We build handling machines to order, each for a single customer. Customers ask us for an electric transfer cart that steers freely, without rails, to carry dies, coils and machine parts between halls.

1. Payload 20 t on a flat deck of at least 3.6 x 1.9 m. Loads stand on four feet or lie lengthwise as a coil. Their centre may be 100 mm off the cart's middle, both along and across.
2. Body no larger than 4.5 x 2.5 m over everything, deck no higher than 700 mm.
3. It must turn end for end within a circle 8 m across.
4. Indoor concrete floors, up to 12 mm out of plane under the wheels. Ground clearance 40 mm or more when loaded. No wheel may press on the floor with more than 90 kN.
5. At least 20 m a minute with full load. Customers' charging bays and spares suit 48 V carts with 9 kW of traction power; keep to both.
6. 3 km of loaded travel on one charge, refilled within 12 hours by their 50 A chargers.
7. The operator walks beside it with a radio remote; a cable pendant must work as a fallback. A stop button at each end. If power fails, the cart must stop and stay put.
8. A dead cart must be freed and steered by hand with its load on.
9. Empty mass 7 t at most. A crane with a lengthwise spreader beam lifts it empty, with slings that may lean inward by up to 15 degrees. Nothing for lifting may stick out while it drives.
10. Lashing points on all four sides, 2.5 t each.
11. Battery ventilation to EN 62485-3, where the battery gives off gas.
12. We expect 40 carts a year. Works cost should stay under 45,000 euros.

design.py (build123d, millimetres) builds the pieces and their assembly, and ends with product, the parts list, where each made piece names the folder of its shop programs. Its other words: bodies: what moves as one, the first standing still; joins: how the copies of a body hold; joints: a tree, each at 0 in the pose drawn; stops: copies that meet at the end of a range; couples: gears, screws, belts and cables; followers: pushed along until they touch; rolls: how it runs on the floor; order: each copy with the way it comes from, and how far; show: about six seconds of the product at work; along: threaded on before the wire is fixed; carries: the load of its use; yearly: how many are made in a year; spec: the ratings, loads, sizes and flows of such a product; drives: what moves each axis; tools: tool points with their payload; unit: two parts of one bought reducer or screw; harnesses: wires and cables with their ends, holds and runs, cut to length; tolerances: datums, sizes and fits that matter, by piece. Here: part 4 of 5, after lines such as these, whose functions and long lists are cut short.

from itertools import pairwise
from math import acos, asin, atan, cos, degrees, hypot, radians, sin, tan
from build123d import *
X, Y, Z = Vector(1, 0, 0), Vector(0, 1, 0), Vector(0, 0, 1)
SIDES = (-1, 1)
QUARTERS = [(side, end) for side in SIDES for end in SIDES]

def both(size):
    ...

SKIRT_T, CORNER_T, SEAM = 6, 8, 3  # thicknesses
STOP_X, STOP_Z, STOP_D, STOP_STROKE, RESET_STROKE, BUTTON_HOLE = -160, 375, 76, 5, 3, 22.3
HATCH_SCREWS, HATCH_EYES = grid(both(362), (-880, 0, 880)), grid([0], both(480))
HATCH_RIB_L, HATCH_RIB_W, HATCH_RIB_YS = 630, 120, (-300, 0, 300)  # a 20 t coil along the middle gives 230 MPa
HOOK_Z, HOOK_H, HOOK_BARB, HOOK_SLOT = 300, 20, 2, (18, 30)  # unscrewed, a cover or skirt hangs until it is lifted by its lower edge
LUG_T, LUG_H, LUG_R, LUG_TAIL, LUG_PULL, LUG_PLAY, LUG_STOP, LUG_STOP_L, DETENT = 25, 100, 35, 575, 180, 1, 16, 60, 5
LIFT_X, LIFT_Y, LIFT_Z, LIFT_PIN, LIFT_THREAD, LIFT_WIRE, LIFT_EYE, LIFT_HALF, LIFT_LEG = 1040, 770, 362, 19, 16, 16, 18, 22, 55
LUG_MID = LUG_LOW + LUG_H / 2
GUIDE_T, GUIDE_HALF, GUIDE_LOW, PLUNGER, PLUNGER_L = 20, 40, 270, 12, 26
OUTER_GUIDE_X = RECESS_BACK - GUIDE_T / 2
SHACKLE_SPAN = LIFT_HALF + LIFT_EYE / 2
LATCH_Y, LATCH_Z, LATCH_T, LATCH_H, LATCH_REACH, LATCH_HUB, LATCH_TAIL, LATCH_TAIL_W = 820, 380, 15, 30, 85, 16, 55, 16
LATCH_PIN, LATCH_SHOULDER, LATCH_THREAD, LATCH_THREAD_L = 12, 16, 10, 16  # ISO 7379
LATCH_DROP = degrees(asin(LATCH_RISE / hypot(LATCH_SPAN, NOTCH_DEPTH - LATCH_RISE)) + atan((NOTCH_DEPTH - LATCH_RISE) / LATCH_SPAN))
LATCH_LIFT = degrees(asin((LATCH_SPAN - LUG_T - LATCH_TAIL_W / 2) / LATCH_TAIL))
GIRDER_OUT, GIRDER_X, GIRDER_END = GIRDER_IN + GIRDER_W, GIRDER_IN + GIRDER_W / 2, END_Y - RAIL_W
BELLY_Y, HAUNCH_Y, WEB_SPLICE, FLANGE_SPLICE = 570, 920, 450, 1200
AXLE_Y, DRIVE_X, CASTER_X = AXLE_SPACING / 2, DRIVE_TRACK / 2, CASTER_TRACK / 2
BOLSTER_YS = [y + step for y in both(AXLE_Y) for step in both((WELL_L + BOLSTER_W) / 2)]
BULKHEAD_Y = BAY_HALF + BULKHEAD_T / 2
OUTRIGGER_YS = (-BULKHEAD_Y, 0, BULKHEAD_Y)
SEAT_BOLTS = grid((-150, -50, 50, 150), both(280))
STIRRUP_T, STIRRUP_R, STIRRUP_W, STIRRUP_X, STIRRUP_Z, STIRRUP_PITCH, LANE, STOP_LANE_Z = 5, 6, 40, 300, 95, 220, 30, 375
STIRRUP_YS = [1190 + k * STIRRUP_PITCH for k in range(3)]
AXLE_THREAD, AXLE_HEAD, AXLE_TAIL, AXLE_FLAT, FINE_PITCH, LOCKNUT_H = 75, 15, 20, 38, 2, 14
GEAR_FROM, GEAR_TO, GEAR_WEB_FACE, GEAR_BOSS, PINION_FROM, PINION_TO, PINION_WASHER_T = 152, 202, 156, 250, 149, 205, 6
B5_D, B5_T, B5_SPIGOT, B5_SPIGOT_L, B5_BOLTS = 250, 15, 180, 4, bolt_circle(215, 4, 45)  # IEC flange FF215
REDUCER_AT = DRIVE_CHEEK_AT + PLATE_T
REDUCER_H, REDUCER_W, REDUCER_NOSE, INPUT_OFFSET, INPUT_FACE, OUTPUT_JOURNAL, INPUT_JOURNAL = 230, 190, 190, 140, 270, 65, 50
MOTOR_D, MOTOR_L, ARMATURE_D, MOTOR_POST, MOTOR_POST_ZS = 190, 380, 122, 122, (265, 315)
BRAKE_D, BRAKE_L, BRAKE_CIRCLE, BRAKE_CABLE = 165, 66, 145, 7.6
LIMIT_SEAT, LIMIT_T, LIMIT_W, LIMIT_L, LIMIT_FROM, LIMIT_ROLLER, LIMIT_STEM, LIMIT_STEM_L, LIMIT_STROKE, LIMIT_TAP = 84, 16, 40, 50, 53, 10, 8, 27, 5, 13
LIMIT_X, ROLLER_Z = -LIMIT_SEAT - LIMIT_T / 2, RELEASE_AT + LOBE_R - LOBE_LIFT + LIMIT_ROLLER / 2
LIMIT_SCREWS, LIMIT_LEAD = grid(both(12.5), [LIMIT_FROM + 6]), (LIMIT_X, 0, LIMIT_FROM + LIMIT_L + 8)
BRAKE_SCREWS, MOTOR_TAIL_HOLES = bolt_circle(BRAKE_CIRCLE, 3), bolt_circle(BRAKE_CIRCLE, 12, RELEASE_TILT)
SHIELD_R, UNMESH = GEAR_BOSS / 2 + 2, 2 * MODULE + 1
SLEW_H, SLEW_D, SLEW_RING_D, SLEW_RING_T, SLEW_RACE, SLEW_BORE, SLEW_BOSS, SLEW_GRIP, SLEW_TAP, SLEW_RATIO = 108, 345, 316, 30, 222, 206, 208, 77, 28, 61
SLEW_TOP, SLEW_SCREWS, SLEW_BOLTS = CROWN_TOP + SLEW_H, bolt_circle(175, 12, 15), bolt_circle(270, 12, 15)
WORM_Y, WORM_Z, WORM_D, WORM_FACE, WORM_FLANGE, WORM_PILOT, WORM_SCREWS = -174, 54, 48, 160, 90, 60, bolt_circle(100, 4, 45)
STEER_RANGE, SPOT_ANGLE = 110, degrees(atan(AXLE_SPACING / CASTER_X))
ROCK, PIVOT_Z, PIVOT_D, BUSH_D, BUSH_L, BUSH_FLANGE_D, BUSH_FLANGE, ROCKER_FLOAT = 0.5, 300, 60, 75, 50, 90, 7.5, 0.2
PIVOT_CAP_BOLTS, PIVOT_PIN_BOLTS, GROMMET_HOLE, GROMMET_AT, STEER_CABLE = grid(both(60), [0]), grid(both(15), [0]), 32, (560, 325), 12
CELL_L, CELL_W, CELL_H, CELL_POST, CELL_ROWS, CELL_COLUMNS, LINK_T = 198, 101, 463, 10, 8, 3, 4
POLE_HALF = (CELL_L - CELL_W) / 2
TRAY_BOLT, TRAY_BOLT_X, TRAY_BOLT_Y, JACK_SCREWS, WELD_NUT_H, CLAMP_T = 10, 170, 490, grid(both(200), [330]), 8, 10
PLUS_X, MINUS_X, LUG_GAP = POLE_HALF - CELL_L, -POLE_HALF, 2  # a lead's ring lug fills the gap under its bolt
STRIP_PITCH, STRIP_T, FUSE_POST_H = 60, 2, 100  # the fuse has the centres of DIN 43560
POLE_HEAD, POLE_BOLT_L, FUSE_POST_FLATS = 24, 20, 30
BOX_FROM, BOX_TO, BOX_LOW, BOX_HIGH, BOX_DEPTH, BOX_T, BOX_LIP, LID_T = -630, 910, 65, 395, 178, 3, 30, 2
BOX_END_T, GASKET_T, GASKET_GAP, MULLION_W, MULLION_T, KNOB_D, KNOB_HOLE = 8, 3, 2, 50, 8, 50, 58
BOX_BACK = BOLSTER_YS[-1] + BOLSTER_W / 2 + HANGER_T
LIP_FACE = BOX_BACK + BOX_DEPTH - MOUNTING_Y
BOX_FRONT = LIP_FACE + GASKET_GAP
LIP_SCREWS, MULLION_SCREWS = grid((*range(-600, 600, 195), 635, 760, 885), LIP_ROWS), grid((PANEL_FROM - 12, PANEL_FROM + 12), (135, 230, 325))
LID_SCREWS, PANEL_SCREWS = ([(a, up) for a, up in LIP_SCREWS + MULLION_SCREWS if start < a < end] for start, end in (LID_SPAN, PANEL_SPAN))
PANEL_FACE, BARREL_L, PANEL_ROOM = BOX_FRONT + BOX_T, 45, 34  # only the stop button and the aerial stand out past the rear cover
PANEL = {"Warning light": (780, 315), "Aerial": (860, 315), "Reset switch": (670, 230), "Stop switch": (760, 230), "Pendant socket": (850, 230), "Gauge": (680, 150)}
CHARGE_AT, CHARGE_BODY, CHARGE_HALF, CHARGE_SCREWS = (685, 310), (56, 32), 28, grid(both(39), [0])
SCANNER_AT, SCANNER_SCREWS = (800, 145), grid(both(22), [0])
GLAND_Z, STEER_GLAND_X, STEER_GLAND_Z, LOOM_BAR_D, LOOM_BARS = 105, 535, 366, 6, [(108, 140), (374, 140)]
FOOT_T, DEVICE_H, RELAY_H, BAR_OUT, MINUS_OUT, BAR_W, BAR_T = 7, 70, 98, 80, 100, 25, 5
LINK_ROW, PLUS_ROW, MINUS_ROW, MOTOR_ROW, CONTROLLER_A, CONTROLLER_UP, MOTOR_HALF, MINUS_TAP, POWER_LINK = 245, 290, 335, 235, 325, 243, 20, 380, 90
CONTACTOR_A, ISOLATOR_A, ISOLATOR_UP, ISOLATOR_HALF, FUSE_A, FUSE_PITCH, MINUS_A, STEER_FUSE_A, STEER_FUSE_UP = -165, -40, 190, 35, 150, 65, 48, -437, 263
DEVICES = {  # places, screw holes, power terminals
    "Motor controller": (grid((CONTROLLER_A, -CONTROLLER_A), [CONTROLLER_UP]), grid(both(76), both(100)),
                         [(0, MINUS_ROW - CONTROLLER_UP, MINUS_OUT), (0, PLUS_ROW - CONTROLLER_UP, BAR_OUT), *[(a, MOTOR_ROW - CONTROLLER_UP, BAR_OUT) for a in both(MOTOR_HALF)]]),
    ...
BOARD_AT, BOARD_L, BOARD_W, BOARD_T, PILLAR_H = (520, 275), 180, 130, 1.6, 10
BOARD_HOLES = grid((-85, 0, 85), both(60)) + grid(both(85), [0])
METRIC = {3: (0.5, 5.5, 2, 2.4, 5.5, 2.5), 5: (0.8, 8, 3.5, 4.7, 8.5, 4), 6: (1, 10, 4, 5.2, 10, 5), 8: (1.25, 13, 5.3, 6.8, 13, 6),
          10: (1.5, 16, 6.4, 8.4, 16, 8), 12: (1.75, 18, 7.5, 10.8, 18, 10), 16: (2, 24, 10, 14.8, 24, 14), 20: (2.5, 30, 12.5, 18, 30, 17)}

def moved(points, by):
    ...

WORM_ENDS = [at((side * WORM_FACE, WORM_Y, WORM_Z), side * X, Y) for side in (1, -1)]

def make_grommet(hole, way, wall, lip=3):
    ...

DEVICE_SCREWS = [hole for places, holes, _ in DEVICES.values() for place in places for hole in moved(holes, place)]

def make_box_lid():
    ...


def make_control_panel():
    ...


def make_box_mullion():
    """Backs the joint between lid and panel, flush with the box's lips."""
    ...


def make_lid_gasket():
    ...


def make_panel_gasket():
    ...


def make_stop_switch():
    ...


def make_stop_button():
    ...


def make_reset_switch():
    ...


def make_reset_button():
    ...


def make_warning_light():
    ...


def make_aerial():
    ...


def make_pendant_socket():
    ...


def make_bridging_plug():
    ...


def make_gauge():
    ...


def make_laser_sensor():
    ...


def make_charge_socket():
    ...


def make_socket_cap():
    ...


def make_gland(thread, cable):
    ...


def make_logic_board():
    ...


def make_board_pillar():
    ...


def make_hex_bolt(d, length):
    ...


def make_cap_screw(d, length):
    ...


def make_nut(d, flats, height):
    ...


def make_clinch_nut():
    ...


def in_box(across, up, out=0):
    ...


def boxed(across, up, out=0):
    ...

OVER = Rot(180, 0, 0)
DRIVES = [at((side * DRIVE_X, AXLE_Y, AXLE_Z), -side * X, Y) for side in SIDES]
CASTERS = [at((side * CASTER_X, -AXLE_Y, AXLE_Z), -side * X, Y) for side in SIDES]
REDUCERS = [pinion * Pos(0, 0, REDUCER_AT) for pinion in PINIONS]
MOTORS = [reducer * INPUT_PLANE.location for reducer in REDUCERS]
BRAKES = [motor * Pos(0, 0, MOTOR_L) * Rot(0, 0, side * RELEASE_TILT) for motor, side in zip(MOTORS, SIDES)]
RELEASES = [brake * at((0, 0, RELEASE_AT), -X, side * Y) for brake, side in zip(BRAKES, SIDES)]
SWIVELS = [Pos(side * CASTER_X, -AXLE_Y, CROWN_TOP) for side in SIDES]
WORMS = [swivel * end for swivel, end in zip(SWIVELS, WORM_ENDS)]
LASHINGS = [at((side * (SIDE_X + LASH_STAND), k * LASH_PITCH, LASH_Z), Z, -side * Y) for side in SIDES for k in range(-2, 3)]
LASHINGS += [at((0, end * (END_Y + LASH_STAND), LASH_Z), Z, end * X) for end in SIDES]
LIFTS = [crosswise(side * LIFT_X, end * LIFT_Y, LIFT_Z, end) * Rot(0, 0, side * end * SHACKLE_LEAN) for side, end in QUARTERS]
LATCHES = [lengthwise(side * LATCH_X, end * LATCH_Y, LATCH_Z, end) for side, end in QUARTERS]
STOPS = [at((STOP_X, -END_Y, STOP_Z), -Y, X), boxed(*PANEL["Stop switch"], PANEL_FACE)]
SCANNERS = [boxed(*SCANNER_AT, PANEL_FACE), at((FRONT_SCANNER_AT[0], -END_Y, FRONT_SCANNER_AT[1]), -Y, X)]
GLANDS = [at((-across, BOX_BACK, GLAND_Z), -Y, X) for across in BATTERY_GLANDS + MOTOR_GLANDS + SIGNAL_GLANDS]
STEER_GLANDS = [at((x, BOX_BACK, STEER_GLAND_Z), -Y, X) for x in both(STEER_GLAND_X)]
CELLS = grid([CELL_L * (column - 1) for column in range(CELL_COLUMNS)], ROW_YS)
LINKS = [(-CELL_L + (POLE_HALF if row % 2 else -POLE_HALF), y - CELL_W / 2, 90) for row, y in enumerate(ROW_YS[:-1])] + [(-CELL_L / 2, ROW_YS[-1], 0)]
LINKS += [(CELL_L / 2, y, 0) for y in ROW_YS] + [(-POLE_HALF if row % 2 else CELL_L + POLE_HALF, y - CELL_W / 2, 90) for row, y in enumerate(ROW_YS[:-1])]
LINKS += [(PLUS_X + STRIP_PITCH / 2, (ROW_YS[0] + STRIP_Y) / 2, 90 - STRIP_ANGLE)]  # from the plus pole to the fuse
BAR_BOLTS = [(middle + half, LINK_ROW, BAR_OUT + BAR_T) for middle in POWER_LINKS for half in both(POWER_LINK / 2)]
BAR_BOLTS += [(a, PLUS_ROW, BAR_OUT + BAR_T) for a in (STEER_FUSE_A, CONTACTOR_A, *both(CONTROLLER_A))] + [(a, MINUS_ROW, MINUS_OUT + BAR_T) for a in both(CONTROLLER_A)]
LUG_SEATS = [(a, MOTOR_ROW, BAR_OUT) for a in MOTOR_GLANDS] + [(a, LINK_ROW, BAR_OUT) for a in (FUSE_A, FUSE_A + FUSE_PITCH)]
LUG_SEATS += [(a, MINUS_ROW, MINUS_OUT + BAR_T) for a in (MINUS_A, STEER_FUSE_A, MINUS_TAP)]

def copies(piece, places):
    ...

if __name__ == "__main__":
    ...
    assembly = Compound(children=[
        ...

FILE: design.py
        *copies(make_hex_bolt(8, 16), [boxed(*place) for place in BAR_BOLTS]),  # Busbar bolt
        *copies(make_hex_bolt(8, 16), [boxed(across, up, out + LUG_GAP) for across, up, out in LUG_SEATS]),  # Terminal bolt
        boxed(MINUS_TAP, MINUS_ROW, MINUS_OUT) * OVER * make_nut(8, METRIC[8][1], METRIC[8][3]),  # Terminal nut-1
        *copies(make_clinch_nut(), [boxed(*place, LIP_FACE - BOX_T) * OVER for place in LIP_SCREWS]),  # Lip nut
        *copies(make_clinch_nut(), [boxed(*place, BOX_FRONT) * OVER for place in moved(CHARGE_SCREWS, CHARGE_AT)]),  # Socket nut
        boxed(*BOARD_AT, PILLAR_H) * make_logic_board(),  # Logic board-1
        *copies(make_board_pillar(), [boxed(*place) for place in moved(BOARD_HOLES, BOARD_AT)]),  # Board pillar
        *copies(make_cap_screw(3, 6), [boxed(*place, PILLAR_H + BOARD_T) for place in moved(BOARD_HOLES, BOARD_AT)]),  # Board screw
        *copies(make_gland(25, 13.3), GLANDS[:2]),  # Battery gland
        *copies(make_gland(20, 10.1), GLANDS[2:6]),  # Motor gland
        *copies(make_gland(20, STEER_CABLE), STEER_GLANDS),  # Steering gland
        *copies(make_gland(16, BRAKE_CABLE), GLANDS[6:8]),  # Brake gland
        GLANDS[8] * make_gland(16, 5.6),  # Signal gland-1
        *copies(make_nut(25, 30, 5), [gland * Pos(0, 0, -BOX_T) * OVER for gland in GLANDS[:2]]),  # Large gland nut
        *copies(make_nut(20, 24, 5), [gland * Pos(0, 0, -BOX_T) * OVER for gland in GLANDS[2:6] + STEER_GLANDS]),  # Middle gland nut
        *copies(make_nut(16, 19, 5), [gland * Pos(0, 0, -BOX_T) * OVER for gland in GLANDS[6:]]),  # Small gland nut
        boxed(0, 0, BOX_FRONT + LID_T / 2) * make_box_lid(),  # Box lid-1
        boxed(0, 0, BOX_FRONT - GASKET_T / 2) * make_lid_gasket(),  # Lid gasket-1
        boxed(ISOLATOR_A, ISOLATOR_UP, BOX_FRONT + LID_T / 2) * make_grommet(KNOB_HOLE, KNOB_D - 1.5, LID_T, 2),  # Knob seal-1
        *copies(make_cap_screw(5, 12), [boxed(*place, BOX_FRONT + LID_T) for place in LID_SCREWS]),  # Lid screw
        boxed(0, 0, BOX_FRONT + BOX_T / 2) * make_control_panel(),  # Control panel-1
        boxed(0, 0, BOX_FRONT - GASKET_T / 2) * make_panel_gasket(),  # Panel gasket-1
        boxed(0, 0, LIP_FACE - MULLION_T / 2) * make_box_mullion(),  # Box mullion-1
        *copies(make_cap_screw(5, 12), [boxed(*place, PANEL_FACE) for place in PANEL_SCREWS]),  # Panel screw
        *copies(make_stop_switch(), STOPS),  # Stop switch
        *copies(make_stop_button(), STOPS),  # Stop button
        boxed(*PANEL["Reset switch"], PANEL_FACE) * make_reset_switch(),  # Reset switch-1
        boxed(*PANEL["Reset switch"], PANEL_FACE) * make_reset_button(),  # Reset button-1
        boxed(*PANEL["Warning light"], PANEL_FACE) * make_warning_light(),  # Warning light-1
        boxed(*PANEL["Aerial"], PANEL_FACE) * make_aerial(),  # Aerial-1
        boxed(*PANEL["Pendant socket"], PANEL_FACE) * make_pendant_socket(),  # Pendant socket-1
        boxed(*PANEL["Pendant socket"], PANEL_FACE) * make_bridging_plug(),  # Bridging plug-1
        boxed(*PANEL["Gauge"], PANEL_FACE) * make_gauge(),  # Gauge-1
        *copies(make_nut(22, 27, 5), [STOPS[0] * Pos(0, 0, -SKIRT_T) * OVER] + [boxed(*place, BOX_FRONT) * OVER for place in PANEL.values()]),  # Panel nut
        *copies(make_laser_sensor(), SCANNERS),  # Laser sensor
        *copies(make_cap_screw(5, 16), [SCANNERS[1] * Pos(x, y, -SKIRT_T) * OVER for x, y in SCANNER_SCREWS]),  # Front sensor screw
        *copies(make_cap_screw(5, 12), [boxed(*place, BOX_FRONT) * OVER for place in moved(SCANNER_SCREWS, SCANNER_AT)]),  # Sensor screw
        boxed(*CHARGE_AT, PANEL_FACE) * make_charge_socket(),  # Charge socket-1
        boxed(*CHARGE_AT, PANEL_FACE) * make_socket_cap(),  # Socket cap-1
        *copies(make_cap_screw(5, 12), [boxed(*place, PANEL_FACE + FOOT_T) for place in moved(CHARGE_SCREWS, CHARGE_AT)]),  # Socket screw
    ])


# Parts list

YELLOW, BLACK, GREY, BLUE = "#fbbd00 paint", "#0c0c0c paint", "light grey paint", "#1f5fa8 paint"
S235, S355, C45, ALLOY = "mild steel S235", "structural steel S355", "steel C45", "alloy steel 42CrMo4"


def made(material, finish, *names):
    return {name: {"folder": name.lower().replace(" ", "_"), "material": material, "finish": finish} for name in names}


def bought(what, material, finish, grams, threads=()):
    return {"bought": what, "material": material, "finish": finish, "grams": grams, **({"threads": list(threads)} if threads else {})}


def thread(d, start, way, length, male=False, pitch=None):
    return {"male": male, "d": d, "pitch": pitch or METRIC[d][0], "from": Vector(start), "to": Vector(start) + way * length}


def posts(name):
    return [thread(8, terminal, -Z, 18) for terminal in DEVICES[name][2]]


ORIGIN = (0, 0, 0)
BARREL_THREAD = [thread(22, ORIGIN, -Z, 18, True, 1)]
LASHING = "forged weld-on lashing ring 3 t"
REDUCER = "helical-bevel gearbox reducer 25:1, 1500 N m, flange FF215"
MOTOR = "DC traction motor 48 V 4.5 kW 1500 rpm, class H"
BRAKE = "spring-applied brake 60 N m, 24 V 50 W, with hand release and terminal box"
LIMIT = "safety limit switch with roller plunger and lead, 2 NC 24 V 2 A, positive opening at 2.5 mm"
SLEWING = "worm gearbox slewing drive 9 inch, sealed, open centre, through holes in the inner ring, 61:1, self-locking, 6.5 kN m, tilting 34 kN m, axial 338 kN"
SERVO = "servo gear motor 48 V 1 kW 3000 rpm, right-angle 40:1, with drive and absolute encoder"
STOP = "emergency stop switch 22 mm, latching palm button, 2 NC 24 V 6 A"
RESET = "push button switch 22 mm, NO 24 V 3 A"
ISOLATOR = "battery isolator switch 48 V 300 A"

PIECES = {
    **made(S355, YELLOW, "Girder top", "Long web", "Short web", "Belly flange", "End flange", "Diaphragm", "Middle bolster", "Vented bolster", "Outer bolster", "Bulkhead",
           "Outrigger", "Gusset", "Drive seat", "Pivot hanger", "Side rail", "End rail", "Rear rail", "Inner lug guide", "Hatch", "Hatch rib"),
    **made(S235, YELLOW, "Corner post", "Tray bearer", "Cover post", "Box hanger", "Cable stirrup", "Conduit", "Steering conduit", "Deck side strip", "Deck end strip",
           "Deck end plate", "Deck middle plate", "Bolster cap", "Side skirt", "Mirrored skirt", "Left front cover", "Right front cover", "Rear cover", "Cover rib", "Cover hook"),
    **made(S235, BLACK, "Recess wall", "Vent baffle", "Gear guard", "Guard side", "Battery tray", "Tray side", "Tray eye", "Cell clamp"),
    **made(S355, BLACK, "Lifting lug", "Lug latch", "Outer lug guide", "Release rod"),
    **made(S355, "dark grey paint", "Drive top plate", "Inner cheek", "Outer cheek", "Drive end plate", "Gear shield", "Grease pipe", "Fork crown", "Inner fork cheek",
           "Outer fork cheek", "Rocker web", "Pivot boss", "Rocker floor", "Rocker tie", "Caster seat"),
    **made("cast steel", "dark grey paint", "Wheel core"),
    **made("rubber PU", "#c8501e plastic", "Polyurethane tread"),  # cast polyurethane of 95 Shore A
    **made(C45, "blackened steel", "Hub cap", "Bearing sleeve", "Drive spacer", "Caster spacer"),
    **made(ALLOY, "blackened steel", "Drive axle", "Caster axle", "Wheel gear", "Pinion"),
    **made("hardened shaft steel", "steel", "Pivot pin"),
    **made(S235, "zinc steel", "Keeper", "Pinion washer", "Bore cover", "Pivot cap"),
    **made("copper", "tin", "Plus bar", "Minus bar", "Power link"),
    **made(S235, GREY, "Box shell", "Box end", "Loom bar", "Box lid", "Control panel", "Box mullion"),
    **made("foam", "black rubber", "Lid gasket", "Panel gasket"),  # closed-cell EPDM
    **made("aluminium 5052-H32", "aluminium", "Mounting plate"),
    **made("FR4", "green plastic", "Logic board"),
    "Ring saddle": bought(LASHING, S355, YELLOW, 200),
    "Lashing ring": bought(LASHING, S355, "#ffcc1a paint", 420),
    "Lifting ring": bought("forged lifting shackle 3.25 t", ALLOY, BLACK, 520, [thread(LIFT_THREAD, (0, 0, -SHACKLE_SPAN), Z, LIFT_EYE)]),
    "Ring pin": bought("shouldered shackle pin 19, thread M16", ALLOY, BLACK, 180, [thread(LIFT_THREAD, (0, 0, -2 * SHACKLE_SPAN), Z, LIFT_EYE, True)]),
    "Wheel bearing cup": bought("tapered roller bearing 32216", "bearing steel 100Cr6", "steel", 650),
    "Wheel bearing cone": bought("tapered roller bearing 32216", "bearing steel 100Cr6", "steel", 1400),
    "Spring plunger": bought("spring plunger M12 with ball", C45, "blackened steel", 15, [thread(PLUNGER, (0, 0, LUG_PLAY), Z, PLUNGER_L, True)]),
    "Latch screw": bought("shoulder screw ISO 7379 12x16, M10", ALLOY, "blackened steel", 40, [thread(LATCH_THREAD, ORIGIN, -Z, LATCH_THREAD_L, True)]),
    "Pivot shim": bought("pack of shim rings 60x90, 4 thick", "stainless steel 304", "steel", 110),
    "Pivot bush": bought("flanged self-lubricating bronze bush 60x75x50", "phosphor bronze", "bronze", 800),
    "Slewing housing": bought(SLEWING, "ductile iron", "black paint", 22000,
                              [thread(8, (end * Pos(x, y)).position, -end.z_axis.direction, 18) for end in WORM_ENDS for x, y in WORM_SCREWS]),
    "Slewing ring": bought(SLEWING, ALLOY, "blackened steel", 24000, [thread(16, (x, y, 0), Z, SLEW_TAP) for x, y in SLEW_BOLTS]),
    "Slewing worm": bought(SLEWING, ALLOY, "steel", 4000),
    "Steering motor": bought(SERVO, "aluminium A380", "black paint", 10000),
    "Steering shaft": bought(SERVO, C45, "steel", 900),
    "Steering key": bought("parallel key DIN 6885 A 8x7x40", C45, "steel", 17),
    "Hub seal": bought("radial lip seal 100x120x12", "rubber NBR", "black rubber", 60),
    "Gear seal": bought("V-ring seal V-250A", "rubber NBR", "black rubber", 150),
    "Axle locknut": bought("self-locking slotted shaft nut KMK 15, M75x2", C45, "zinc steel", 330, [thread(AXLE_THREAD, ORIGIN, Z, LOCKNUT_H, pitch=FINE_PITCH)]),
    "Grease nipple": bought("grease nipple DIN 71412 M8x1", C45, "zinc steel", 5, [thread(8, ORIGIN, -Z, 6, True, 1)]),
    "Pinion key": bought("parallel key DIN 6885 A 14x9x80", C45, "steel", 76),
    "Motor key": bought("parallel key DIN 6885 A 8x7x50", C45, "steel", 21),
    "Brake key": bought("parallel key DIN 6885 A 8x7x25", C45, "steel", 10),
    "Reducer housing": bought(REDUCER, "cast iron", BLUE, 58000, [*[thread(12, (x, y, 0), Z, B5_T) for x, y in B5_BOLTS],
                                                                  *[thread(12, (-INPUT_FACE, y, INPUT_OFFSET + z), X, B5_T) for y, z in B5_BOLTS],
                                                                  *[thread(12, (0, side * REDUCER_H / 2, INPUT_OFFSET), -side * Y, 15, pitch=1.5) for side in SIDES]]),
    "Reducer output": bought(REDUCER, ALLOY, "steel", 9000, [thread(16, (0, 0, PINION_FROM + 2 - REDUCER_AT), Z, 36)]),
    "Reducer input": bought(REDUCER, ALLOY, "steel", 3300),
    "Breather": bought("breather plug M12x1.5", "brass C360", "brass", 25, [thread(12, ORIGIN, -Z, 10, True, 1.5)]),
    "Drain plug": bought("magnetic drain plug M12x1.5", C45, "zinc steel", 25, [thread(12, ORIGIN, -Z, 10, True, 1.5)]),
    "Motor stator": bought(MOTOR, S235, BLUE, 42000, [*[thread(8, (x, y, MOTOR_L), -Z, 20) for x, y in MOTOR_TAIL_HOLES], *[thread(8, (MOTOR_POST, 0, z), -X, 18) for z in MOTOR_POST_ZS]]),
    "Motor rotor": bought(MOTOR, C45, "steel", 21000),
    "Brake magnet": bought(BRAKE, S235, "black paint", 7200, [thread(5, (-LIMIT_SEAT, y, z), X, LIMIT_TAP) for y, z in LIMIT_SCREWS]),
    "Brake disc": bought(BRAKE, C45, "steel", 900),
    "Release cam": bought(BRAKE, C45, "zinc steel", 230),
    "Release switch": bought(LIMIT, "zinc", "red paint", 120),
    "Switch plunger": bought(LIMIT, "stainless steel 304", "steel", 12),
    "Release pin": bought("slotted spring pin ISO 8752 4x22", "spring steel", "blackened steel", 1.3),
    "Cell": bought("sealed lead-acid traction battery cell 2 V 400 Ah", "PP", "dark grey plastic", 29000, [thread(10, (x, 0, CELL_H + CELL_POST), -Z, 22) for x in both(POLE_HALF)]),
    "Cell link": bought("fully insulated flexible cell connector 70 mm2", "copper", "black rubber", 110),
    "Pole bolt": bought("insulated pole screw M10x20", "stainless steel 304", "black plastic", 25, [thread(10, ORIGIN, -Z, POLE_BOLT_L, True)]),
    "Battery fuse": bought("enclosed bolt-on fuse 80 V 355 A", "copper", "tin", 45),
    "Fuse cover": bought("clip-on insulating cover", "PP V0", "black plastic", 30),
    "Battery plug": bought("battery connector DIN 43589 320 A, vehicle's plug", "PA6-GF30 V0", "black plastic", 450),
    "Battery socket": bought("battery connector DIN 43589 320 A, socket with handle", "PA6-GF30 V0", "black plastic", 500),
    "Fuse post": bought("stand-off insulator 100 high with M10 brass inserts", "PBT-GF30 V0", "red plastic", 170, [thread(10, ORIGIN, Z, 18), thread(10, (0, 0, FUSE_POST_H), -Z, 18)]),
    "Weld nut": bought("weld nut DIN 929 M10", S235, BLACK, 10, [thread(10, ORIGIN, Z, WELD_NUT_H)]),
    "Conduit bush": bought("end grommet for 16 conduit", "rubber EPDM", "black rubber", 1),
    "Large conduit bush": bought("end grommet for 25 conduit and 12 cable", "rubber EPDM", "black rubber", 2),
    "Grommet": bought("cable grommet 32/12", "rubber EPDM", "black rubber", 28),
    "Knob seal": bought("sealing grommet 58/50", "rubber EPDM", "black rubber", 8),
    "Motor controller": bought("four-quadrant DC motor controller 48 V 300 A with enable input and ready output", "aluminium A380", "black plastic", 3500, posts("Motor controller")),
    "Contactor": bought("DC contactor 48 V 300 A with precharge resistor and mirror contact, coil 24 V 12 W", "PBT-GF30 V0", "black plastic", 1300, posts("Contactor")),
    "Isolator": bought(ISOLATOR, "PBT-GF30 V0", "dark grey plastic", 900, posts("Isolator")),
    "Isolator handle": bought(ISOLATOR, "PA6-GF30", "red plastic", 120),
    "Fuse box": bought("battery fuse box 80 V, main fuse 300 A and charge fuse 63 A", "PBT-GF30 V0", "black plastic", 450, posts("Fuse box")),
    "Minus post": bought("insulated terminal post M8", "PBT-GF30 V0", "red plastic", 180, posts("Minus post")),
    "Control fuse": bought("fuse holder with blade fuse 58 V 7.5 A", "PA6 V0", "black plastic", 35),
    "Converter": bought("isolated DC-DC converter 48 V to 24 V 8 A", "aluminium 6063-T6", "aluminium", 900),
    "Radio receiver": bought("radio remote receiver 24 V with two stop relays", "ABS V0", "orange plastic", 250),
    "Safety relay": bought("safety relay 24 V 2 W, two channels, monitored reset, 3 force-guided NO 6 A", "PA6 V0", "yellow plastic", 220),
    "Steering fuse box": bought("fuse box 58 V, two fuses 30 A and a minus bus", "PBT-GF30 V0", "black plastic", 300, posts("Steering fuse box")),
    "Board pillar": bought("hexagon spacer M3x10 male-female", "brass C360", "brass", 2, [thread(3, ORIGIN, -Z, 6, True), thread(3, (0, 0, PILLAR_H), -Z, 7)]),
    "Battery gland": bought("cable gland M25x1.5 for 11 to 17", "PA6", "grey plastic", 22, [thread(25, ORIGIN, -Z, 10, True, 1.5)]),
    "Motor gland": bought("cable gland M20x1.5 for 8 to 13", "PA6", "grey plastic", 14, [thread(20, ORIGIN, -Z, 10, True, 1.5)]),
    "Steering gland": bought("cable gland M20x1.5 for 10 to 14", "PA6", "grey plastic", 14, [thread(20, ORIGIN, -Z, 10, True, 1.5)]),
    **dict.fromkeys(("Brake gland", "Signal gland"), bought("cable gland M16x1.5 for 4.5 to 10", "PA6", "grey plastic", 9, [thread(16, ORIGIN, -Z, 10, True, 1.5)])),
    "Large gland nut": bought("gland locknut M25x1.5", "brass C360", "nickel", 12, [thread(25, ORIGIN, Z, 5, pitch=1.5)]),
    "Middle gland nut": bought("gland locknut M20x1.5", "brass C360", "nickel", 8, [thread(20, ORIGIN, Z, 5, pitch=1.5)]),
    "Small gland nut": bought("gland locknut M16x1.5", "brass C360", "nickel", 5, [thread(16, ORIGIN, Z, 5, pitch=1.5)]),
    "Stop switch": bought(STOP, "PA6 V0", "#9c1408 plastic", 90, BARREL_THREAD),
    "Stop button": bought(STOP, "PA6 V0", "#d81e10 plastic", 40),
    "Reset switch": bought(RESET, "PA6 V0", "chrome", 30, BARREL_THREAD),
    "Reset button": bought(RESET, "PA6 V0", "blue plastic", 4),
    "Warning light": bought("LED warning beacon with sounder 24 V 2 W", "PC", "orange plastic", 90, BARREL_THREAD),
    "Aerial": bought("panel aerial 433 MHz", "ASA", "black plastic", 45, BARREL_THREAD),
    "Pendant socket": bought("circular panel socket, 12 poles", "zinc", "nickel", 50, [*BARREL_THREAD, thread(24, (0, 0, 6), Z, 12, True, 1)]),
    "Bridging plug": bought("circular bridging plug, 12 poles", "zinc", "nickel", 45, [thread(24, (0, 0, 6), Z, 12, pitch=1)]),
    "Gauge": bought("charge gauge 48 V", "PC", "black plastic", 70, BARREL_THREAD),
    "Panel nut": bought("panel nut M22x1", "brass C360", "nickel", 10, [thread(22, ORIGIN, Z, 5, pitch=1)]),
    "Laser sensor": bought("laser obstacle sensor 24 V 3 W, 0.3 to 3 m", "PC", "black plastic", 250, [thread(5, (x, y, 0), Z, 12) for x, y in SCANNER_SCREWS]),
    "Charge socket": bought("finger-proof charging socket 80 A with pilot switch", "PC V0", "blue plastic", 180),
    "Socket cap": bought("push-on sealing cap", "rubber EPDM", "black rubber", 15),
    # Screws in the running gear are set with medium threadlocker, and those on terminals have spring washers; neither is drawn
    "Hatch screw": {"bought": "ISO10642 M12x40", "finish": YELLOW},
    "Cover screw": {"bought": "ISO10642 M6x16", "finish": YELLOW},
    **{name: {"bought": size} for name, size in {
        "Cap bolt": "ISO4017 M12x35", "Keeper bolt": "ISO4017 M12x30", "Seat dowel": "ISO2338 16x45", "Seat washer": "ISO7089 M20", "Drive bolt": "ISO4017 M20x55",
        "Caster bolt": "ISO4762 M16x35", "Gear bolt": "ISO4017 M12x60", "Gear dowel": "ISO2338 12x50", "Pinion bolt": "ISO4017 M16x40", "Guard bolt": "ISO4017 M8x16",
        "Reducer bolt": "ISO4017 M12x40", "Motor screw": "ISO4762 M12x30", "Motor terminal bolt": "ISO4017 M8x16", "Brake screw": "ISO4762 M8x80",
        "Lug stop": "ISO2338 16x60", "Pivot bolt": "ISO4017 M12x30", "Steering screw": "ISO4762 M8x110", "Housing screw": "ISO4762 M16x100", "Switch screw": "ISO4762 M5x25",
        "Jack screw": "ISO4017 M10x35", "Jack nut": "ISO4032 M10", "Tray bolt": "ISO4017 M10x16", "Plug screw": "ISO4762 M6x50",
        "Mounting screw": "ISO4762 M5x12", "Box screw": "ISO4762 M8x25", "Device screw": "ISO4762 M5x16", "Busbar bolt": "ISO4017 M8x16", "Terminal bolt": "ISO4017 M8x16",
        "Post bolt": "ISO4017 M10x20", "Terminal nut": "ISO4032 M8", "Lip nut": "CLINCH M5", "Socket nut": "CLINCH M5",
        "Board screw": "ISO4762 M3x6", "Lid screw": "ISO4762 M5x12", "Panel screw": "ISO4762 M5x12", "Sensor screw": "ISO4762 M5x12", "Front sensor screw": "ISO4762 M5x16", "Socket screw": "ISO4762 M5x12"}.items()},
}


# Bodies, joins and order of assembly

def batch(name, count, number=1):
    """The number-th lot of so many copies of a piece."""
    return [f"{name}-{count * (number - 1) + k + 1}" for k in range(count)]


def each(number, *names):
    return [f"{name}-{number}" for name in names]


def put(names, way=None, travel=100):
    return {"put": [names] if isinstance(names, str) else names, **({} if way is None else {"from": way, "travel": travel})}


def group(name, steps):
    return {"group": name, "steps": steps}


BODIES, JOINS, JOINTS, END_STOPS = {"frame": []}, [], [], []
HANDS, END_RAILS = [(1, "left", X), (2, "right", -X)], {-1: "End rail-1", 1: "Rear rail-1"}


def fit(name, way, travel, join, *others):
    """A step that joins its copy to others."""
    # Welds are MAG fillets, and full-depth butts at splices and in the deck's field; beads and edge bevels are left off
    JOINS.extend([name, other, join] for other in others)
    return put(name, way, travel)


def hinge(name, on, members, centre, axis, **more):
    BODIES[name] = members
    JOINTS.append({"name": name, "type": "hinge", "on": on, "moves": name, "at": centre, "axis": axis, **more})


def slide(name, members, centre, axis, stroke, **more):
    BODIES[name] = members
    JOINTS.append({"name": name, "type": "slide", "on": "frame", "moves": name, "at": centre, "axis": axis, "range": [0, stroke], **more})


def placed(steps):
    """All the copies that these steps put."""
    return [name for step in steps for name in (placed(step["steps"]) if "group" in step else step["put"]) if name[0] != "@"]


def web_at(n, out, y):
    """The inner (-1) or outer (1) web plate of girder n at y."""
    return f"{'Short' if out * y > WEB_SPLICE else 'Long'} web-{2 * n - (out < 0)}"


def girder_steps(n):
    top, longs, shorts = f"Girder top-{n}", batch("Long web", 2, n), batch("Short web", 2, n)
    return [put(top),
            *[fit(name, -Z, 200, "weld", top) for name in batch("Diaphragm", 4, n)],
            *[fit(name, out * SIDES[n - 1] * X, 50, "weld", top, *[rib for rib, y in zip(batch("Diaphragm", 4, n), BOLSTER_YS) if web_at(n, out, y) == name], *splice)
              for out, long, short in zip(SIDES, longs, shorts) for name, splice in ((long, []), (short, [long]))],
            fit(f"Belly flange-{n}", -Z, 400, "weld", *longs, *shorts),
            *[fit(name, -Z, 400, "weld", f"Belly flange-{n}", *[web_at(n, out, end * GIRDER_END) for out in SIDES]) for name, end in zip(batch("End flange", 2, n), SIDES)]]


def frame_steps():
    middle = batch("Middle bolster", 2) + batch("Vented bolster", 2)
    between = [*zip(middle, BOLSTER_YS), *zip(batch("Bulkhead", 2), both(BULKHEAD_Y))]
    steps = [*girder_steps(1), *[fit(name, X, 50, "weld", web_at(1, -1, y), web_at(2, -1, y)) for name, y in between],
             group("right girder", girder_steps(2)), put("@right girder", X, 50),
             *[fit(name, -Z, 400, "weld", tube) for name, tube in zip(batch("Pivot hanger", 2), middle)]]
    for n, side in enumerate(SIDES, 1):
        bolsters, outriggers = batch("Outer bolster", 4, n), batch("Outrigger", 3, n)
        steps += [fit(name, side * X, 600, "weld", web_at(n, 1, y)) for name, y in [*zip(bolsters, BOLSTER_YS), *zip(outriggers, OUTRIGGER_YS)]]
        steps += [fit(cap, side * X, 30, "weld", tube) for cap, tube in zip(batch("Bolster cap", 4, n), bolsters)]
        steps += [fit(f"Drive seat-{n}", Z, 50, "weld", web_at(n, 1, AXLE_Y), *bolsters[2:]),
                  fit(f"Side rail-{n}", side * X, 100, "weld", *bolsters, *outriggers, f"Drive seat-{n}"),
                  fit(f"Steering conduit-{n}", Y, 2900, "weld", web_at(n, 1, 0), bolsters[2])]
    for n, (end, end_rail) in enumerate(END_RAILS.items(), 1):
        steps += [fit(end_rail, end * Y, 100, "weld", *[web_at(girder, out, end * GIRDER_END) for girder in (1, 2) for out in SIDES]),
                  fit(f"Tray bearer-{n}", Z, 300, "weld", f"Bulkhead-{n}"),
                  fit(f"Deck end plate-{n}", Z, 50, "weld", *[web_at(girder, out, end * AXLE_Y) for girder in (1, 2) for out in SIDES],
                      *middle[2 * n - 2:2 * n], *batch("Outer bolster", 2, n), *batch("Outer bolster", 2, n + 2)),
                  fit(f"Deck end strip-{n}", Z, 50, "weld", end_rail, f"Deck end plate-{n}", *[web_at(girder, out, end * GIRDER_END) for girder in (1, 2) for out in SIDES])]
    steps += [fit(f"Deck middle plate-{n}", Z, 50, "weld", web_at(n, 1, 0), *batch("Outrigger", 3, n), *batch("Deck end plate", 2)) for n in (1, 2)]
    steps += [fit("Conduit-1", -Y, 3600, "weld", *middle[:3]),
              *[fit(name, -Z, 600, "weld", "Deck end plate-2") for name in batch("Cable stirrup", 3)],
              fit("Box hanger-1", -Z, 600, "weld", "Outer bolster-8"), fit("Box hanger-2", -Z, 600, "weld", "Outer bolster-4")]
    for q, (side, end) in enumerate(QUARTERS, 1):
        n, strip, corner, gussets, bolsters = SIDES.index(side) + 1, f"Deck side strip-{q}", f"Corner post-{q}", batch("Gusset", 2, q), batch("Outer bolster", 2, q)
        side_rail, outriggers = f"Side rail-{n}", [f"Outrigger-{3 * n - 1 + k}" for k in (0, end)]
        steps += [fit(strip, Z, 50, "weld", side_rail, f"Deck middle plate-{n}", *each(SIDES.index(end) + 1, "Deck end plate", "Deck end strip"), *bolsters, *outriggers),
                  fit(corner, side * X + end * Y, 200, "weld", side_rail, END_RAILS[end], strip),
                  *[fit(gusset, -Z, 400, "weld", bolster, side_rail) for gusset, bolster in zip(gussets, bolsters)],
                  fit(f"Inner lug guide-{q}", -Z, 400, "weld", f"Deck middle plate-{n}"), fit(f"Outer lug guide-{q}", -Z, 400, "weld", strip),
                  fit(f"Recess wall-{q}", -Z, 400, "weld", f"Outer lug guide-{q}", side_rail),
                  *[fit(post, -Z, 400, "weld", side_rail, beside) for post, beside in zip(batch("Cover post", 3, q + 2), (outriggers[0], gussets[end < 0], corner))]]
    neighbours = ((-1, "Corner post-1"), (-1,), (-1,), (-1, "Corner post-3"), (1, "Corner post-2"), (1, "Corner post-4"))
    steps += [fit(name, -Z, 400, "weld", END_RAILS[end], *beside) for name, (end, *beside) in zip(batch("Cover post", 6), neighbours)]
    for k, (rail_name, way) in enumerate([("Side rail-1", -X)] * 5 + [("Side rail-2", X)] * 5 + [(name, end * Y) for end, name in END_RAILS.items()], 1):
        JOINS.append([f"Ring saddle-{k}", rail_name, "weld"])
        steps.append(put(each(k, "Ring saddle", "Lashing ring"), way, 60))
    for tube, bushes in (("Conduit-1", batch("Conduit bush", 2)), *[(f"Steering conduit-{n}", batch("Large conduit bush", 2, n)) for n in (1, 2)]):
        steps += [fit(name, end * Y, 30, "press", tube) for name, end in zip(bushes, SIDES)]
    return steps


def lug_steps(q, side, end):
    name, (bar, stop, plunger, ring, pin) = f"lifting lug {q}", each(q, "Lifting lug", "Lug stop", "Spring plunger", "Lifting ring", "Ring pin")
    slide(name, [bar, stop], (side * OUTER_GUIDE_X, end * LIFT_Y, LUG_MID), side * X, LUG_PULL, holds_by=[plunger, bar])
    hinge(f"lifting ring {q}", name, [ring, pin], LIFTS[q - 1].position, Y, slack=True)
    END_STOPS.extend({"joint": name, "at": pull, "between": [stop, guide]} for pull, guide in zip((0, LUG_PULL), each(q, "Inner lug guide", "Outer lug guide")))
    catch, latch = f"lug latch {q}", f"Lug latch-{q}"
    hinge(catch, "frame", [latch], LATCHES[q - 1].position, end * X, range=[-LATCH_LIFT, LATCH_DROP], after={name: LUG_PULL}, holds_by="hand")
    END_STOPS.extend({"joint": catch, "at": angle, "between": [latch, bar]} for angle in (-LATCH_LIFT, LATCH_DROP))
    return [{"put": [latch], "path": [-Z * LATCH_H, side * X * 120]}, put(f"Latch screw-{q}", side * X, 130),
            group(name, [put(bar), put(ring, side * X), put(pin, -end * Y, 80)]), put(f"@{name}", side * X, 560),
            fit(stop, -end * Y, 60, "press", bar), put(plunger, -end * Y, 40)]


def cover_group(name, cover, number, outward, *more):
    """A cover or skirt with the number-th pair of hooks."""
    return group(name, [put(cover), *[fit(hook, -outward, 40, "weld", cover) for hook in batch("Cover hook", 2, number)], *more])


def hang(name, outward):
    return {"put": [f"@{name}"], "path": [Z * (HOOK_BARB + 0.1), outward * 100]}


def skirt_steps(q, side, end):
    name, skirt = f"skirt {q}", f"{'Side' if side == end else 'Mirrored'} skirt-{SIDES.index(side) + 1}"
    return [cover_group(name, skirt, q + 3, side * X, fit(f"Vent baffle-{q}", -side * X, 50, "weld", skirt)), hang(name, side * X), put(batch("Cover screw", 9, q + 2), side * X, 60)]


def wheel_steps(w, inner, inward, spacer):
    """Wheel w with its outer hub face w and its inner one."""
    core = f"Wheel core-{w}"
    steps = [put(core), {"put": [f"Polyurethane tread-{w}"], "in_place": "poured"}]
    JOINS.append([f"Polyurethane tread-{w}", core, "overmould"])
    for face, way in ((w, -inward), (inner, inward)):
        JOINS.append([f"Wheel bearing cup-{face}", core, "press"])
        steps += [put(each(face, "Wheel bearing cup", "Wheel bearing cone"), way)]
        if face <= 6:
            cover, bolts = f"Hub cap-{face}", batch("Cap bolt", 6, face)
            steps += [put(cover, way)]
        else:
            cover, bolts = f"Wheel gear-{w}", batch("Gear bolt", 6, w)
            steps += [*[fit(dowel, way, 60, "press", core) for dowel in batch("Gear dowel", 2, w)],
                      group(f"gear {w}", [put(cover), fit(f"Gear seal-{w}", -way, 50, "press", cover)]), put(f"@gear {w}", way)]
        steps += [put(bolts, way, 120), fit(f"Hub seal-{face}", way, 100, "press", cover)]
        steps += [put(f"Bearing sleeve-{w}" if face == w else spacer, inward, 200)]
    return steps


def turning(steps):
    """What goes round with a wheel: all but the rings that are clamped on its axle."""
    return [name for name in placed(steps) if not any(word in name for word in ("cone", "sleeve", "spacer"))]


def axle_steps(axle_name, w, inward):
    return [put(axle_name, -inward, 450), put(f"Keeper-{w}", -inward, 50), put(batch("Keeper bolt", 2, w), -inward, 60), put(f"Axle locknut-{w}", inward, 22)]

def drive_steps(n, hand, inward):
    top, cheeks, wheel = f"Drive top plate-{n}", each(n, "Inner cheek", "Outer cheek"), wheel_steps(n, n + 6, inward, f"Drive spacer-{n}")
    hinge(f"{hand} drive wheel", "frame", turning(wheel), DRIVES[n - 1].position, X)
    hinge(f"{hand} pinion", "frame", each(n, "Pinion", "Pinion key", "Pinion washer", "Pinion bolt", "Reducer output"), (REDUCERS[n - 1] * Pos(0, 0, 100)).position, X)
    hinge(f"{hand} rotor", "frame", each(n, "Motor rotor", "Motor key", "Reducer input", "Brake disc", "Brake key"), MOTORS[n - 1].position, Y)
    release = RELEASES[n - 1] * Pos(0, 0, BRAKE_D / 2)
    hinge(f"{hand} brake release", "frame", each(n, "Release cam", "Release rod", "Release pin"), release.position, inward.X * release.z_axis.direction,
          range=[0, 90], holds_by=each(n, "Brake magnet", "Release cam"))
    slide(f"{hand} release switch", [f"Switch plunger-{n}"], (BRAKES[n - 1] * Pos(LIMIT_X, 0, LIMIT_FROM)).position, -Y, LIMIT_STROKE)
    return [put(top), *[fit(cheek, -Z, 50, "weld", top) for cheek in cheeks],
            *[fit(plate, end * Y, 120, "weld", top, *cheeks) for plate, end in zip(batch("Drive end plate", 2, n), SIDES)],
            fit(f"Gear shield-{n}", -Z, 500, "weld", top, *batch("Drive end plate", 2, n)),
            fit(f"Grease pipe-{n}", -inward, 350, "weld", cheeks[1]), put(f"Grease nipple-{n}", -inward, 30),
            group(f"{hand} reducer", [put(each(n, "Reducer housing", "Reducer output", "Reducer input")), put(f"Breather-{n}", Z), put(f"Drain plug-{n}", -Z),
                                      put(f"Pinion key-{n}", Y, 150), *[put(name, -inward) for name in each(n, "Pinion", "Pinion washer", "Pinion bolt")]]),
            put(f"@{hand} reducer", inward, 200), put(f"Bore cover-{n}", Y), put(batch("Reducer bolt", 4, n), -inward, 60),
            group(f"{hand} wheel", wheel), {"put": [f"@{hand} wheel"], "path": [-Y * UNMESH, -Z * 400]}, *axle_steps(f"Drive axle-{n}", n, inward),
            group(f"{hand} guard", [put(f"Gear guard-{n}"), fit(f"Guard side-{n}", -inward, 30, "weld", f"Gear guard-{n}")]),
            put(f"@{hand} guard", -Z, 400), put(batch("Guard bolt", 2, 2 * n - 1), -Y), put(batch("Guard bolt", 2, 2 * n), Y),
            group(f"{hand} motor", [put(each(n, "Motor stator", "Motor rotor")), put(each(n, "Motor key", "Brake key"), inward, 150),
                                    put(each(n, "Brake magnet", "Brake disc", "Release cam"), -Y), put(batch("Brake screw", 3, n), -Y),
                                    *[put(names, release.z_axis.direction, 60) for names in (each(n, "Release switch", "Switch plunger"), batch("Switch screw", 2, n))]]),
            put(f"@{hand} motor", -Y, 300), put(batch("Motor screw", 4, n), -Y, 60)]


def caster_steps(n, hand, inward):
    crown, cheeks, w = f"Fork crown-{n}", each(n, "Inner fork cheek", "Outer fork cheek"), n + 2
    wheel, bolts = wheel_steps(w, n + 4, inward, f"Caster spacer-{n}"), batch("Caster bolt", len(SLEW_BOLTS), n)
    fork = [group(f"{hand} fork", [put(crown), *[fit(cheek, -Z, 50, "weld", crown) for cheek in cheeks]]), put(f"@{hand} fork", -Z, 400), put(bolts, -Z, 400),
            group(f"{hand} idler", wheel), put(f"@{hand} idler", -Z, 400), *axle_steps(f"Caster axle-{n}", w, inward)]
    hinge(f"{hand} swivel", "rocker", [f"Slewing ring-{n}", *[name for name in placed(fork) if name not in turning(wheel)]], SWIVELS[n - 1].position + Z * WORM_Z, Z, range=both(STEER_RANGE))
    hinge(f"{hand} caster wheel", f"{hand} swivel", turning(wheel), CASTERS[n - 1].position, X)
    hinge(f"{hand} worm", "rocker", each(n, "Slewing worm", "Steering shaft", "Steering key"), WORMS[n - 1].position, X)
    return [put(each(n, "Slewing housing", "Slewing ring", "Slewing worm"), -Z, 400), put(batch("Housing screw", len(SLEW_SCREWS), n), -Z, 400),
            group(f"{hand} servo", [put(each(n, "Steering motor", "Steering shaft")), put(f"Steering key-{n}", Y, 30)]),
            *[{"put": names, "path": [inward * 130, Z * 200]} for names in ([f"@{hand} servo"], batch("Steering screw", 4, n))], *fork]


def rocker_steps():
    webs = batch("Rocker web", 2)
    hinge("rocker", "frame", [], (0, -AXLE_Y, PIVOT_Z), Y, range=both(ROCK), holds_by="load")
    END_STOPS.extend({"joint": "rocker", "at": inward.X * ROCK, "between": [webs[0], web_at(n, 1, -AXLE_Y)]} for n, _, inward in HANDS)
    steps = [put("Rocker floor-1"), *[fit(tie, Z, 50, "weld", "Rocker floor-1") for tie in batch("Rocker tie", 2)],
             *[fit(web, end * Y, 50, "weld", "Rocker floor-1", *batch("Rocker tie", 2)) for web, end in zip(webs, SIDES)],
             *[fit(seat, Z, 50, "weld", *webs) for seat in batch("Caster seat", 2)],
             *[fit(f"{name}-{n}", end * Y, 60, join, f"{into}-{n}") for name, join, into in (("Pivot boss", "weld", "Rocker web"), ("Pivot bush", "press", "Pivot boss"))
               for n, end in enumerate(SIDES, 1)], put(batch("Grommet", 2), Y, 40),
             *[step for hand in HANDS for step in caster_steps(*hand)]]
    BODIES["rocker"] += [name for name in placed(steps) if not any(name in members for members in BODIES.values())]
    return steps


def box_steps():
    switchgear = [put("Mounting plate-1"), put([*batch("Motor controller", 2), *each(1, "Contactor", "Fuse box", "Minus post", "Control fuse", "Converter", "Radio receiver")], Y),
                  put(each(1, "Safety relay", "Steering fuse box"), Y, 120),
                  put(each(1, "Isolator", "Isolator handle"), Y, 120), put(batch("Device screw", len(DEVICE_SCREWS)), Y, 220),
                  put([*batch("Power link", 2), "Plus bar-1", "Minus bar-1"], Y, 150), put(batch("Busbar bolt", len(BAR_BOLTS)), Y, 150),
                  put(batch("Board pillar", len(BOARD_HOLES)), Y, 220), put("Logic board-1", Y, 220), put(batch("Board screw", len(BOARD_HOLES)), Y, 220)]
    return [put("Box shell-1"), *[fit(nut, -Y, 20, "press", "Box shell-1") for nut in batch("Lip nut", len(LIP_SCREWS))],
            *[fit(name, side * X, 30, "weld", "Box shell-1") for name, side in zip(batch("Box end", 2), SIDES)],
            *[{**fit(name, None, 0, "weld", *batch("Box end", 2)), "path": [-side * Z * 40, Y * 60]} for name, side in zip(batch("Loom bar", 2), SIDES)],
            put([*batch("Battery gland", 2), *batch("Motor gland", 4), *batch("Steering gland", 2), *batch("Brake gland", 2), "Signal gland-1"], -Y, 30),
            {"put": [*batch("Large gland nut", 2), *batch("Middle gland nut", 4), *batch("Small gland nut", 3)], "path": [Y * 30, Z * 80, Y * 180]},
            {"put": batch("Middle gland nut", 2, 3), "path": [Y * 30, -Z * 80, Y * 180]},
            group("switchgear", switchgear), put("@switchgear", Y, 200), put(batch("Mounting screw", 4), -Y, 50)]


def panel_steps():
    return [put("Control panel-1"), *[fit(nut, -Y, 20, "press", "Control panel-1") for nut in batch("Socket nut", 2)],
            put(each(2, "Stop switch", "Stop button"), Y), put(each(1, "Reset switch", "Reset button"), Y),
            put(each(1, "Warning light", "Aerial", "Pendant socket", "Gauge", "Laser sensor", "Charge socket"), Y),
            put(batch("Panel nut", 7)[1:], -Y), put(batch("Sensor screw", 2), -Y), put(batch("Socket screw", 2), Y),
            put("Bridging plug-1", Y), fit("Socket cap-1", Y, 40, "press", "Charge socket-1"),
            fit("Panel gasket-1", -Y, 100, "glue", "Control panel-1"), put("Box mullion-1", -Y), put(batch("Panel screw", 3, 3), Y)]


def battery_steps():
    return [put("Battery tray-1"), *[fit(name, side * X, 30, "weld", "Battery tray-1") for name, side in zip(batch("Tray side", 2), SIDES)],
            *[fit(eye, Z, 150, "weld", "Battery tray-1", f"Tray side-{n}") for n in (1, 2) for eye in batch("Tray eye", 2, n)],
            *[fit(nut, -Y, 120, "weld", "Battery tray-1") for nut in batch("Weld nut", 2)], put(batch("Fuse post", 2), Z, 150), put(batch("Post bolt", 2), -Z, 400),
            *[fit(cell, Z, 520, "rests", "Battery tray-1") for cell in batch("Cell", len(CELLS))], put("Cell clamp-1", Z, 520),
            put(batch("Jack nut", 2), -Y, 120), put(batch("Jack screw", 2), -Y, 120), put("Battery fuse-1", Z),
            put(batch("Cell link", len(LINKS)), Z), put(batch("Pole bolt", 2 * len(LINKS)), Z)]


ORDER = frame_steps() + [step for number, quarter in enumerate(QUARTERS, 1) for step in lug_steps(number, *quarter)]
for number, hand, inward in HANDS:
    ORDER += [group(f"{hand} drive", drive_steps(number, hand, inward)), put(f"@{hand} drive", -Z, 600),
              *[put(batch(name, len(SEAT_BOLTS), number), -Z, 600) for name in ("Seat washer", "Drive bolt")],
              *[fit(dowel, -Z, 600, "press", f"Drive top plate-{number}") for dowel in batch("Seat dowel", 2, number)],
              put(f"Release rod-{number}", RELEASES[number - 1].z_axis.direction, 600), fit(f"Release pin-{number}", -Y, 60, "press", *each(number, "Release cam", "Release rod"))]
ORDER += [group("rocker", rocker_steps()), put("@rocker", -Z, 600), put(batch("Pivot shim", 2), -Z, 300),
          put("Pivot pin-1", -Y, 1000), put("Pivot cap-1", -Y, 50), put(batch("Pivot bolt", 4), -Y, 50),
          group("electrical box", box_steps()), put("@electrical box", Y, 300), put(batch("Box screw", 4), Y, 260),
          group("panel", panel_steps()), put("@panel", Y, 150), put(batch("Panel screw", 6), Y),
          put("Battery plug-1", Y, 50), put(batch("Plug screw", 2), Y, 60),
          group("battery", battery_steps()), put("@battery", Z, 560), put(batch("Tray bolt", 4), Z, 200), fit("Battery socket-1", Z, 250, "press", "Battery plug-1"),
          cover_group("front cover", "Left front cover-1", 1, -Y, put(each(1, "Stop switch", "Stop button"), -Y), put("Panel nut-1", Y),
                      put("Laser sensor-2", -Y), put(batch("Front sensor screw", 2), Y)), hang("front cover", -Y),
          put(batch("Motor terminal bolt", 2, 1), X, 30), put(batch("Motor terminal bolt", 2, 2), -X, 30), put(batch("Terminal bolt", len(LUG_SEATS)), Y, 200),
          {"put": ["Terminal nut-1"], "path": [-Y * 12, -Z * 35, Y * 120]}, put(batch("Pole bolt", 2, len(LINKS) + 1), Z, 120), fit("Fuse cover-1", Z, 100, "clamp", "Fuse post-1"),
          group("lid", [put("Box lid-1"), fit("Lid gasket-1", -Y, 20, "glue", "Box lid-1"), put("Knob seal-1", Y, 20)]), put("@lid", Y), put(batch("Lid screw", len(LID_SCREWS)), Y),
          cover_group("plain cover", "Right front cover-1", 2, -Y), hang("plain cover", -Y), put(batch("Cover screw", 12), -Y, 60),
          cover_group("rear cover", "Rear cover-1", 3, Y, *[fit(rib, -Y, 40, "weld", "Rear cover-1") for rib in batch("Cover rib", 2)]),
          hang("rear cover", Y), put(batch("Cover screw", 6, 3), Y, 60),
          *[step for number, quarter in enumerate(QUARTERS, 1) for step in skirt_steps(number, *quarter)],
          group("hatch", [put("Hatch-1"), *[fit(rib, -Z, 30, "weld", "Hatch-1") for rib in batch("Hatch rib", len(HATCH_RIB_YS))]]),
          put("@hatch", Z), put(batch("Hatch screw", len(HATCH_SCREWS)), Z)]

for number, place in enumerate(LASHINGS, 1):
    hinge(f"lashing ring {number}", "frame", [f"Lashing ring-{number}"], place.position, place.x_axis.direction, slack=True)
hinge("isolator", "frame", ["Isolator handle-1"], in_box(ISOLATOR_A, ISOLATOR_UP, DEVICE_H), Y, range=[0, 90], holds_by=each(1, "Isolator", "Isolator handle"))
for name, member, place, stroke in (("front stop", "Stop button-1", STOPS[0], STOP_STROKE), ("rear stop", "Stop button-2", STOPS[1], STOP_STROKE),
                                    ("reset", "Reset button-1", boxed(*PANEL["Reset switch"], PANEL_FACE), RESET_STROKE)):
    slide(name, [member], place.position, -place.z_axis.direction, stroke)


# Wiring
# 48 V rail: 24 cells, 220 A at full power; 355 A fuse on the battery, 70 mm2 through the battery connector to the 300 A main fuse,
# then copper bars through isolator and contactor to both controllers and the steering fuses. Both poles are insulated from the frame.
# 24 V rail: converter, 8 A, from the isolator through the 7.5 A control fuse; it feeds the logic board, which makes its own 5 V.
# Charging: socket, 16 mm2, 63 A fuse, 50 A.
# Traction motors: 110 A, each on its 300 A controller by 35 mm2; speed, direction, enable and ready: J4, box loom.
# Steering motors: 23 A, each on a 30 A fuse; 24 V, enable, and RS-485 for angle and encoder: J9, top loom and one hybrid cable.
# Safety relay (J8, top loom): its three contacts feed the contactor coil with all enables (J4) and each brake (2.1 A, J5), through the box loom.
# Stop channels A and B: front button (J6, front cable), rear button and, in A, charge pilot (J2, panel loom), then the pendant socket.
# There the pendant closes them by its own stop button; the bridging plug leads them on through the radio (J3), which only it supplies.
# Last, both channels pass the two hand releases' switches (J5, box loom, the brakes' terminal boxes, release leads).
# The coils of brakes and contactor discharge into 55 V suppressors on the board, so that the brakes are on in about 0.05 s.
# Reset: the button (J2) in series with the contactor's mirror contact (J4). Rear laser sensor and warning light: J2.
# Front laser sensor: J6, front cable. The board heeds the sensor on the side toward which the cart drives.
STIRRUP_RUN, LOOM_START, TOP_LOOM_START, LOOM_PITCH, LOOM_RUN, CHARGE_BACK = STIRRUP_PITCH + 1, 580, 405, 135, 136, PANEL_FACE - CHARGE_HALF
COMMANDS, STEER_BUS = ["FWD", "REV", "LEFT", "RIGHT"], ["AUX", "GND", "BUS_A", "BUS_B", "COIL"]
# The steering motors' M23 plugs, 8 poles: 1, 3 and 4 are power contacts, 5 to 8 the signal contacts A to D; 2 is the shell's earth and stays free
STEER_POWER_PINS, STEER_BUS_PINS = ["1", "4"], ["3", "5", "6", "7", "8"]
FRONT_STOP_NETS, CONTACTOR_NETS = ["STOP_A1", "STOP_A2", "STOP_B1", "STOP_B2"], ["COIL", "COIL_RETURN", "START2", "START3"]
RADIO_NETS = ["RADIO", "GND", "STOP_A5", "STOP_A6", "STOP_B4", "STOP_B5", *COMMANDS]
RELEASE_NETS = [["STOP_A6", "STOP_A7", "STOP_B5", "STOP_B6"], ["STOP_A7", "STOP_A8", "STOP_B6", "STOP_B7"]]
BRAKE_NETS = [[f"SAFE_{mark}", f"BRAKE_{mark}", *nets] for mark, nets in zip("LR", RELEASE_NETS)]
CORE_COLOURS = ("brown", "blue", "black", "white", "grey", "pink")
FRONT_CORES = list(enumerate(zip([*FRONT_STOP_NETS, "AUX", "GND", "CLEAR_FRONT"], ("white", "brown", "green", "yellow", "grey", "pink", "blue")), 1))
RELAY_NETS = ["AUX", "GND", "STOP_A1", "STOP_A8", "STOP_B1", "STOP_B7", "START1", "START3", "SAFE", "SAFE_L", "SAFE_R", "+24V", "+24V", "+24V"]
CONTROLLER_NETS = [[f"SPEED_{mark}", "GND", f"FWD_{mark}", f"REV_{mark}", "COIL", f"READY_{mark}"] for mark in "LR"]
PANEL_NETS = {"stop": ["STOP_A2", "STOP_A3", "STOP_B2", "STOP_B3"], "pilot": ["STOP_A3", "STOP_A4"], "reset": ["START1", "START2"], "light": ["AUX", "LAMP"],
              "sensor": ["AUX", "GND", "CLEAR"], "pendant": ["AUX", "RADIO", "STOP_A4", "STOP_A5", "STOP_A6", "STOP_B3", "STOP_B4", "STOP_B5", *COMMANDS]}
PANEL_PINS = [(net, f"{name}.{pin}") for name, nets in PANEL_NETS.items() for pin, net in enumerate(nets, 1) if net != "STOP_A3"]
(RADIO_A, RADIO_UP), (CONVERTER_A, CONVERTER_UP), (_, CONTROL_FUSE_UP) = (DEVICES[name][0][0] for name in ("Radio receiver", "Converter", "Control fuse"))


def lug(on, size, seat, out, stud):
    return {"on": on, "by": f"ring M{size}", "at": seat, "out": out, "row": stud, "fitted_in_place": True}


def socket(on, by, mouth, out=Y, row=X, **more):
    return {"on": on, "by": by, "at": mouth, "out": out, "row": row, **more}


def header(ref):
    return {"board": "Logic board-1", "ref": ref}


def behind(name, number=1, pitch=5):
    return socket(f"{name}-{number}", "ferrule", in_box(*PANEL[name], PANEL_FACE - BARREL_L), -Y, Z, pitch=pitch)


def stirrup_ties(x, z, prefix=""):
    return {f"{prefix}tie{n}": {"tie": f"Cable stirrup-{n}", "at": [x, y, z], "along": Y} for n, y in enumerate(STIRRUP_YS, 1)}


def lane_ties(lane, d, prefix=""):
    return stirrup_ties(lane * LANE, STIRRUP_Z + (STIRRUP_T + d) / 2 + 0.3, prefix)


def along_stirrups(prefix=""):
    return [f"{prefix}tie1", STIRRUP_RUN, f"{prefix}tie2", STIRRUP_RUN, f"{prefix}tie3"]


def gland_hold(name, across, up=GLAND_Z):
    return {"by": name, "at": [-across, BOX_BACK - 21, up], "along": Y}


def loom_tie(bar, across, d, below=False):
    (up, out), clear = LOOM_BARS[bar - 1], (LOOM_BAR_D + d) / 2 + 0.5
    return {"tie": f"Loom bar-{bar}", "at": in_box(across, up, out) - (Z if below else Y) * clear, "along": X}


def along_ties(ties):
    return [word for name in ties for word in (name, LOOM_RUN)][:-1]
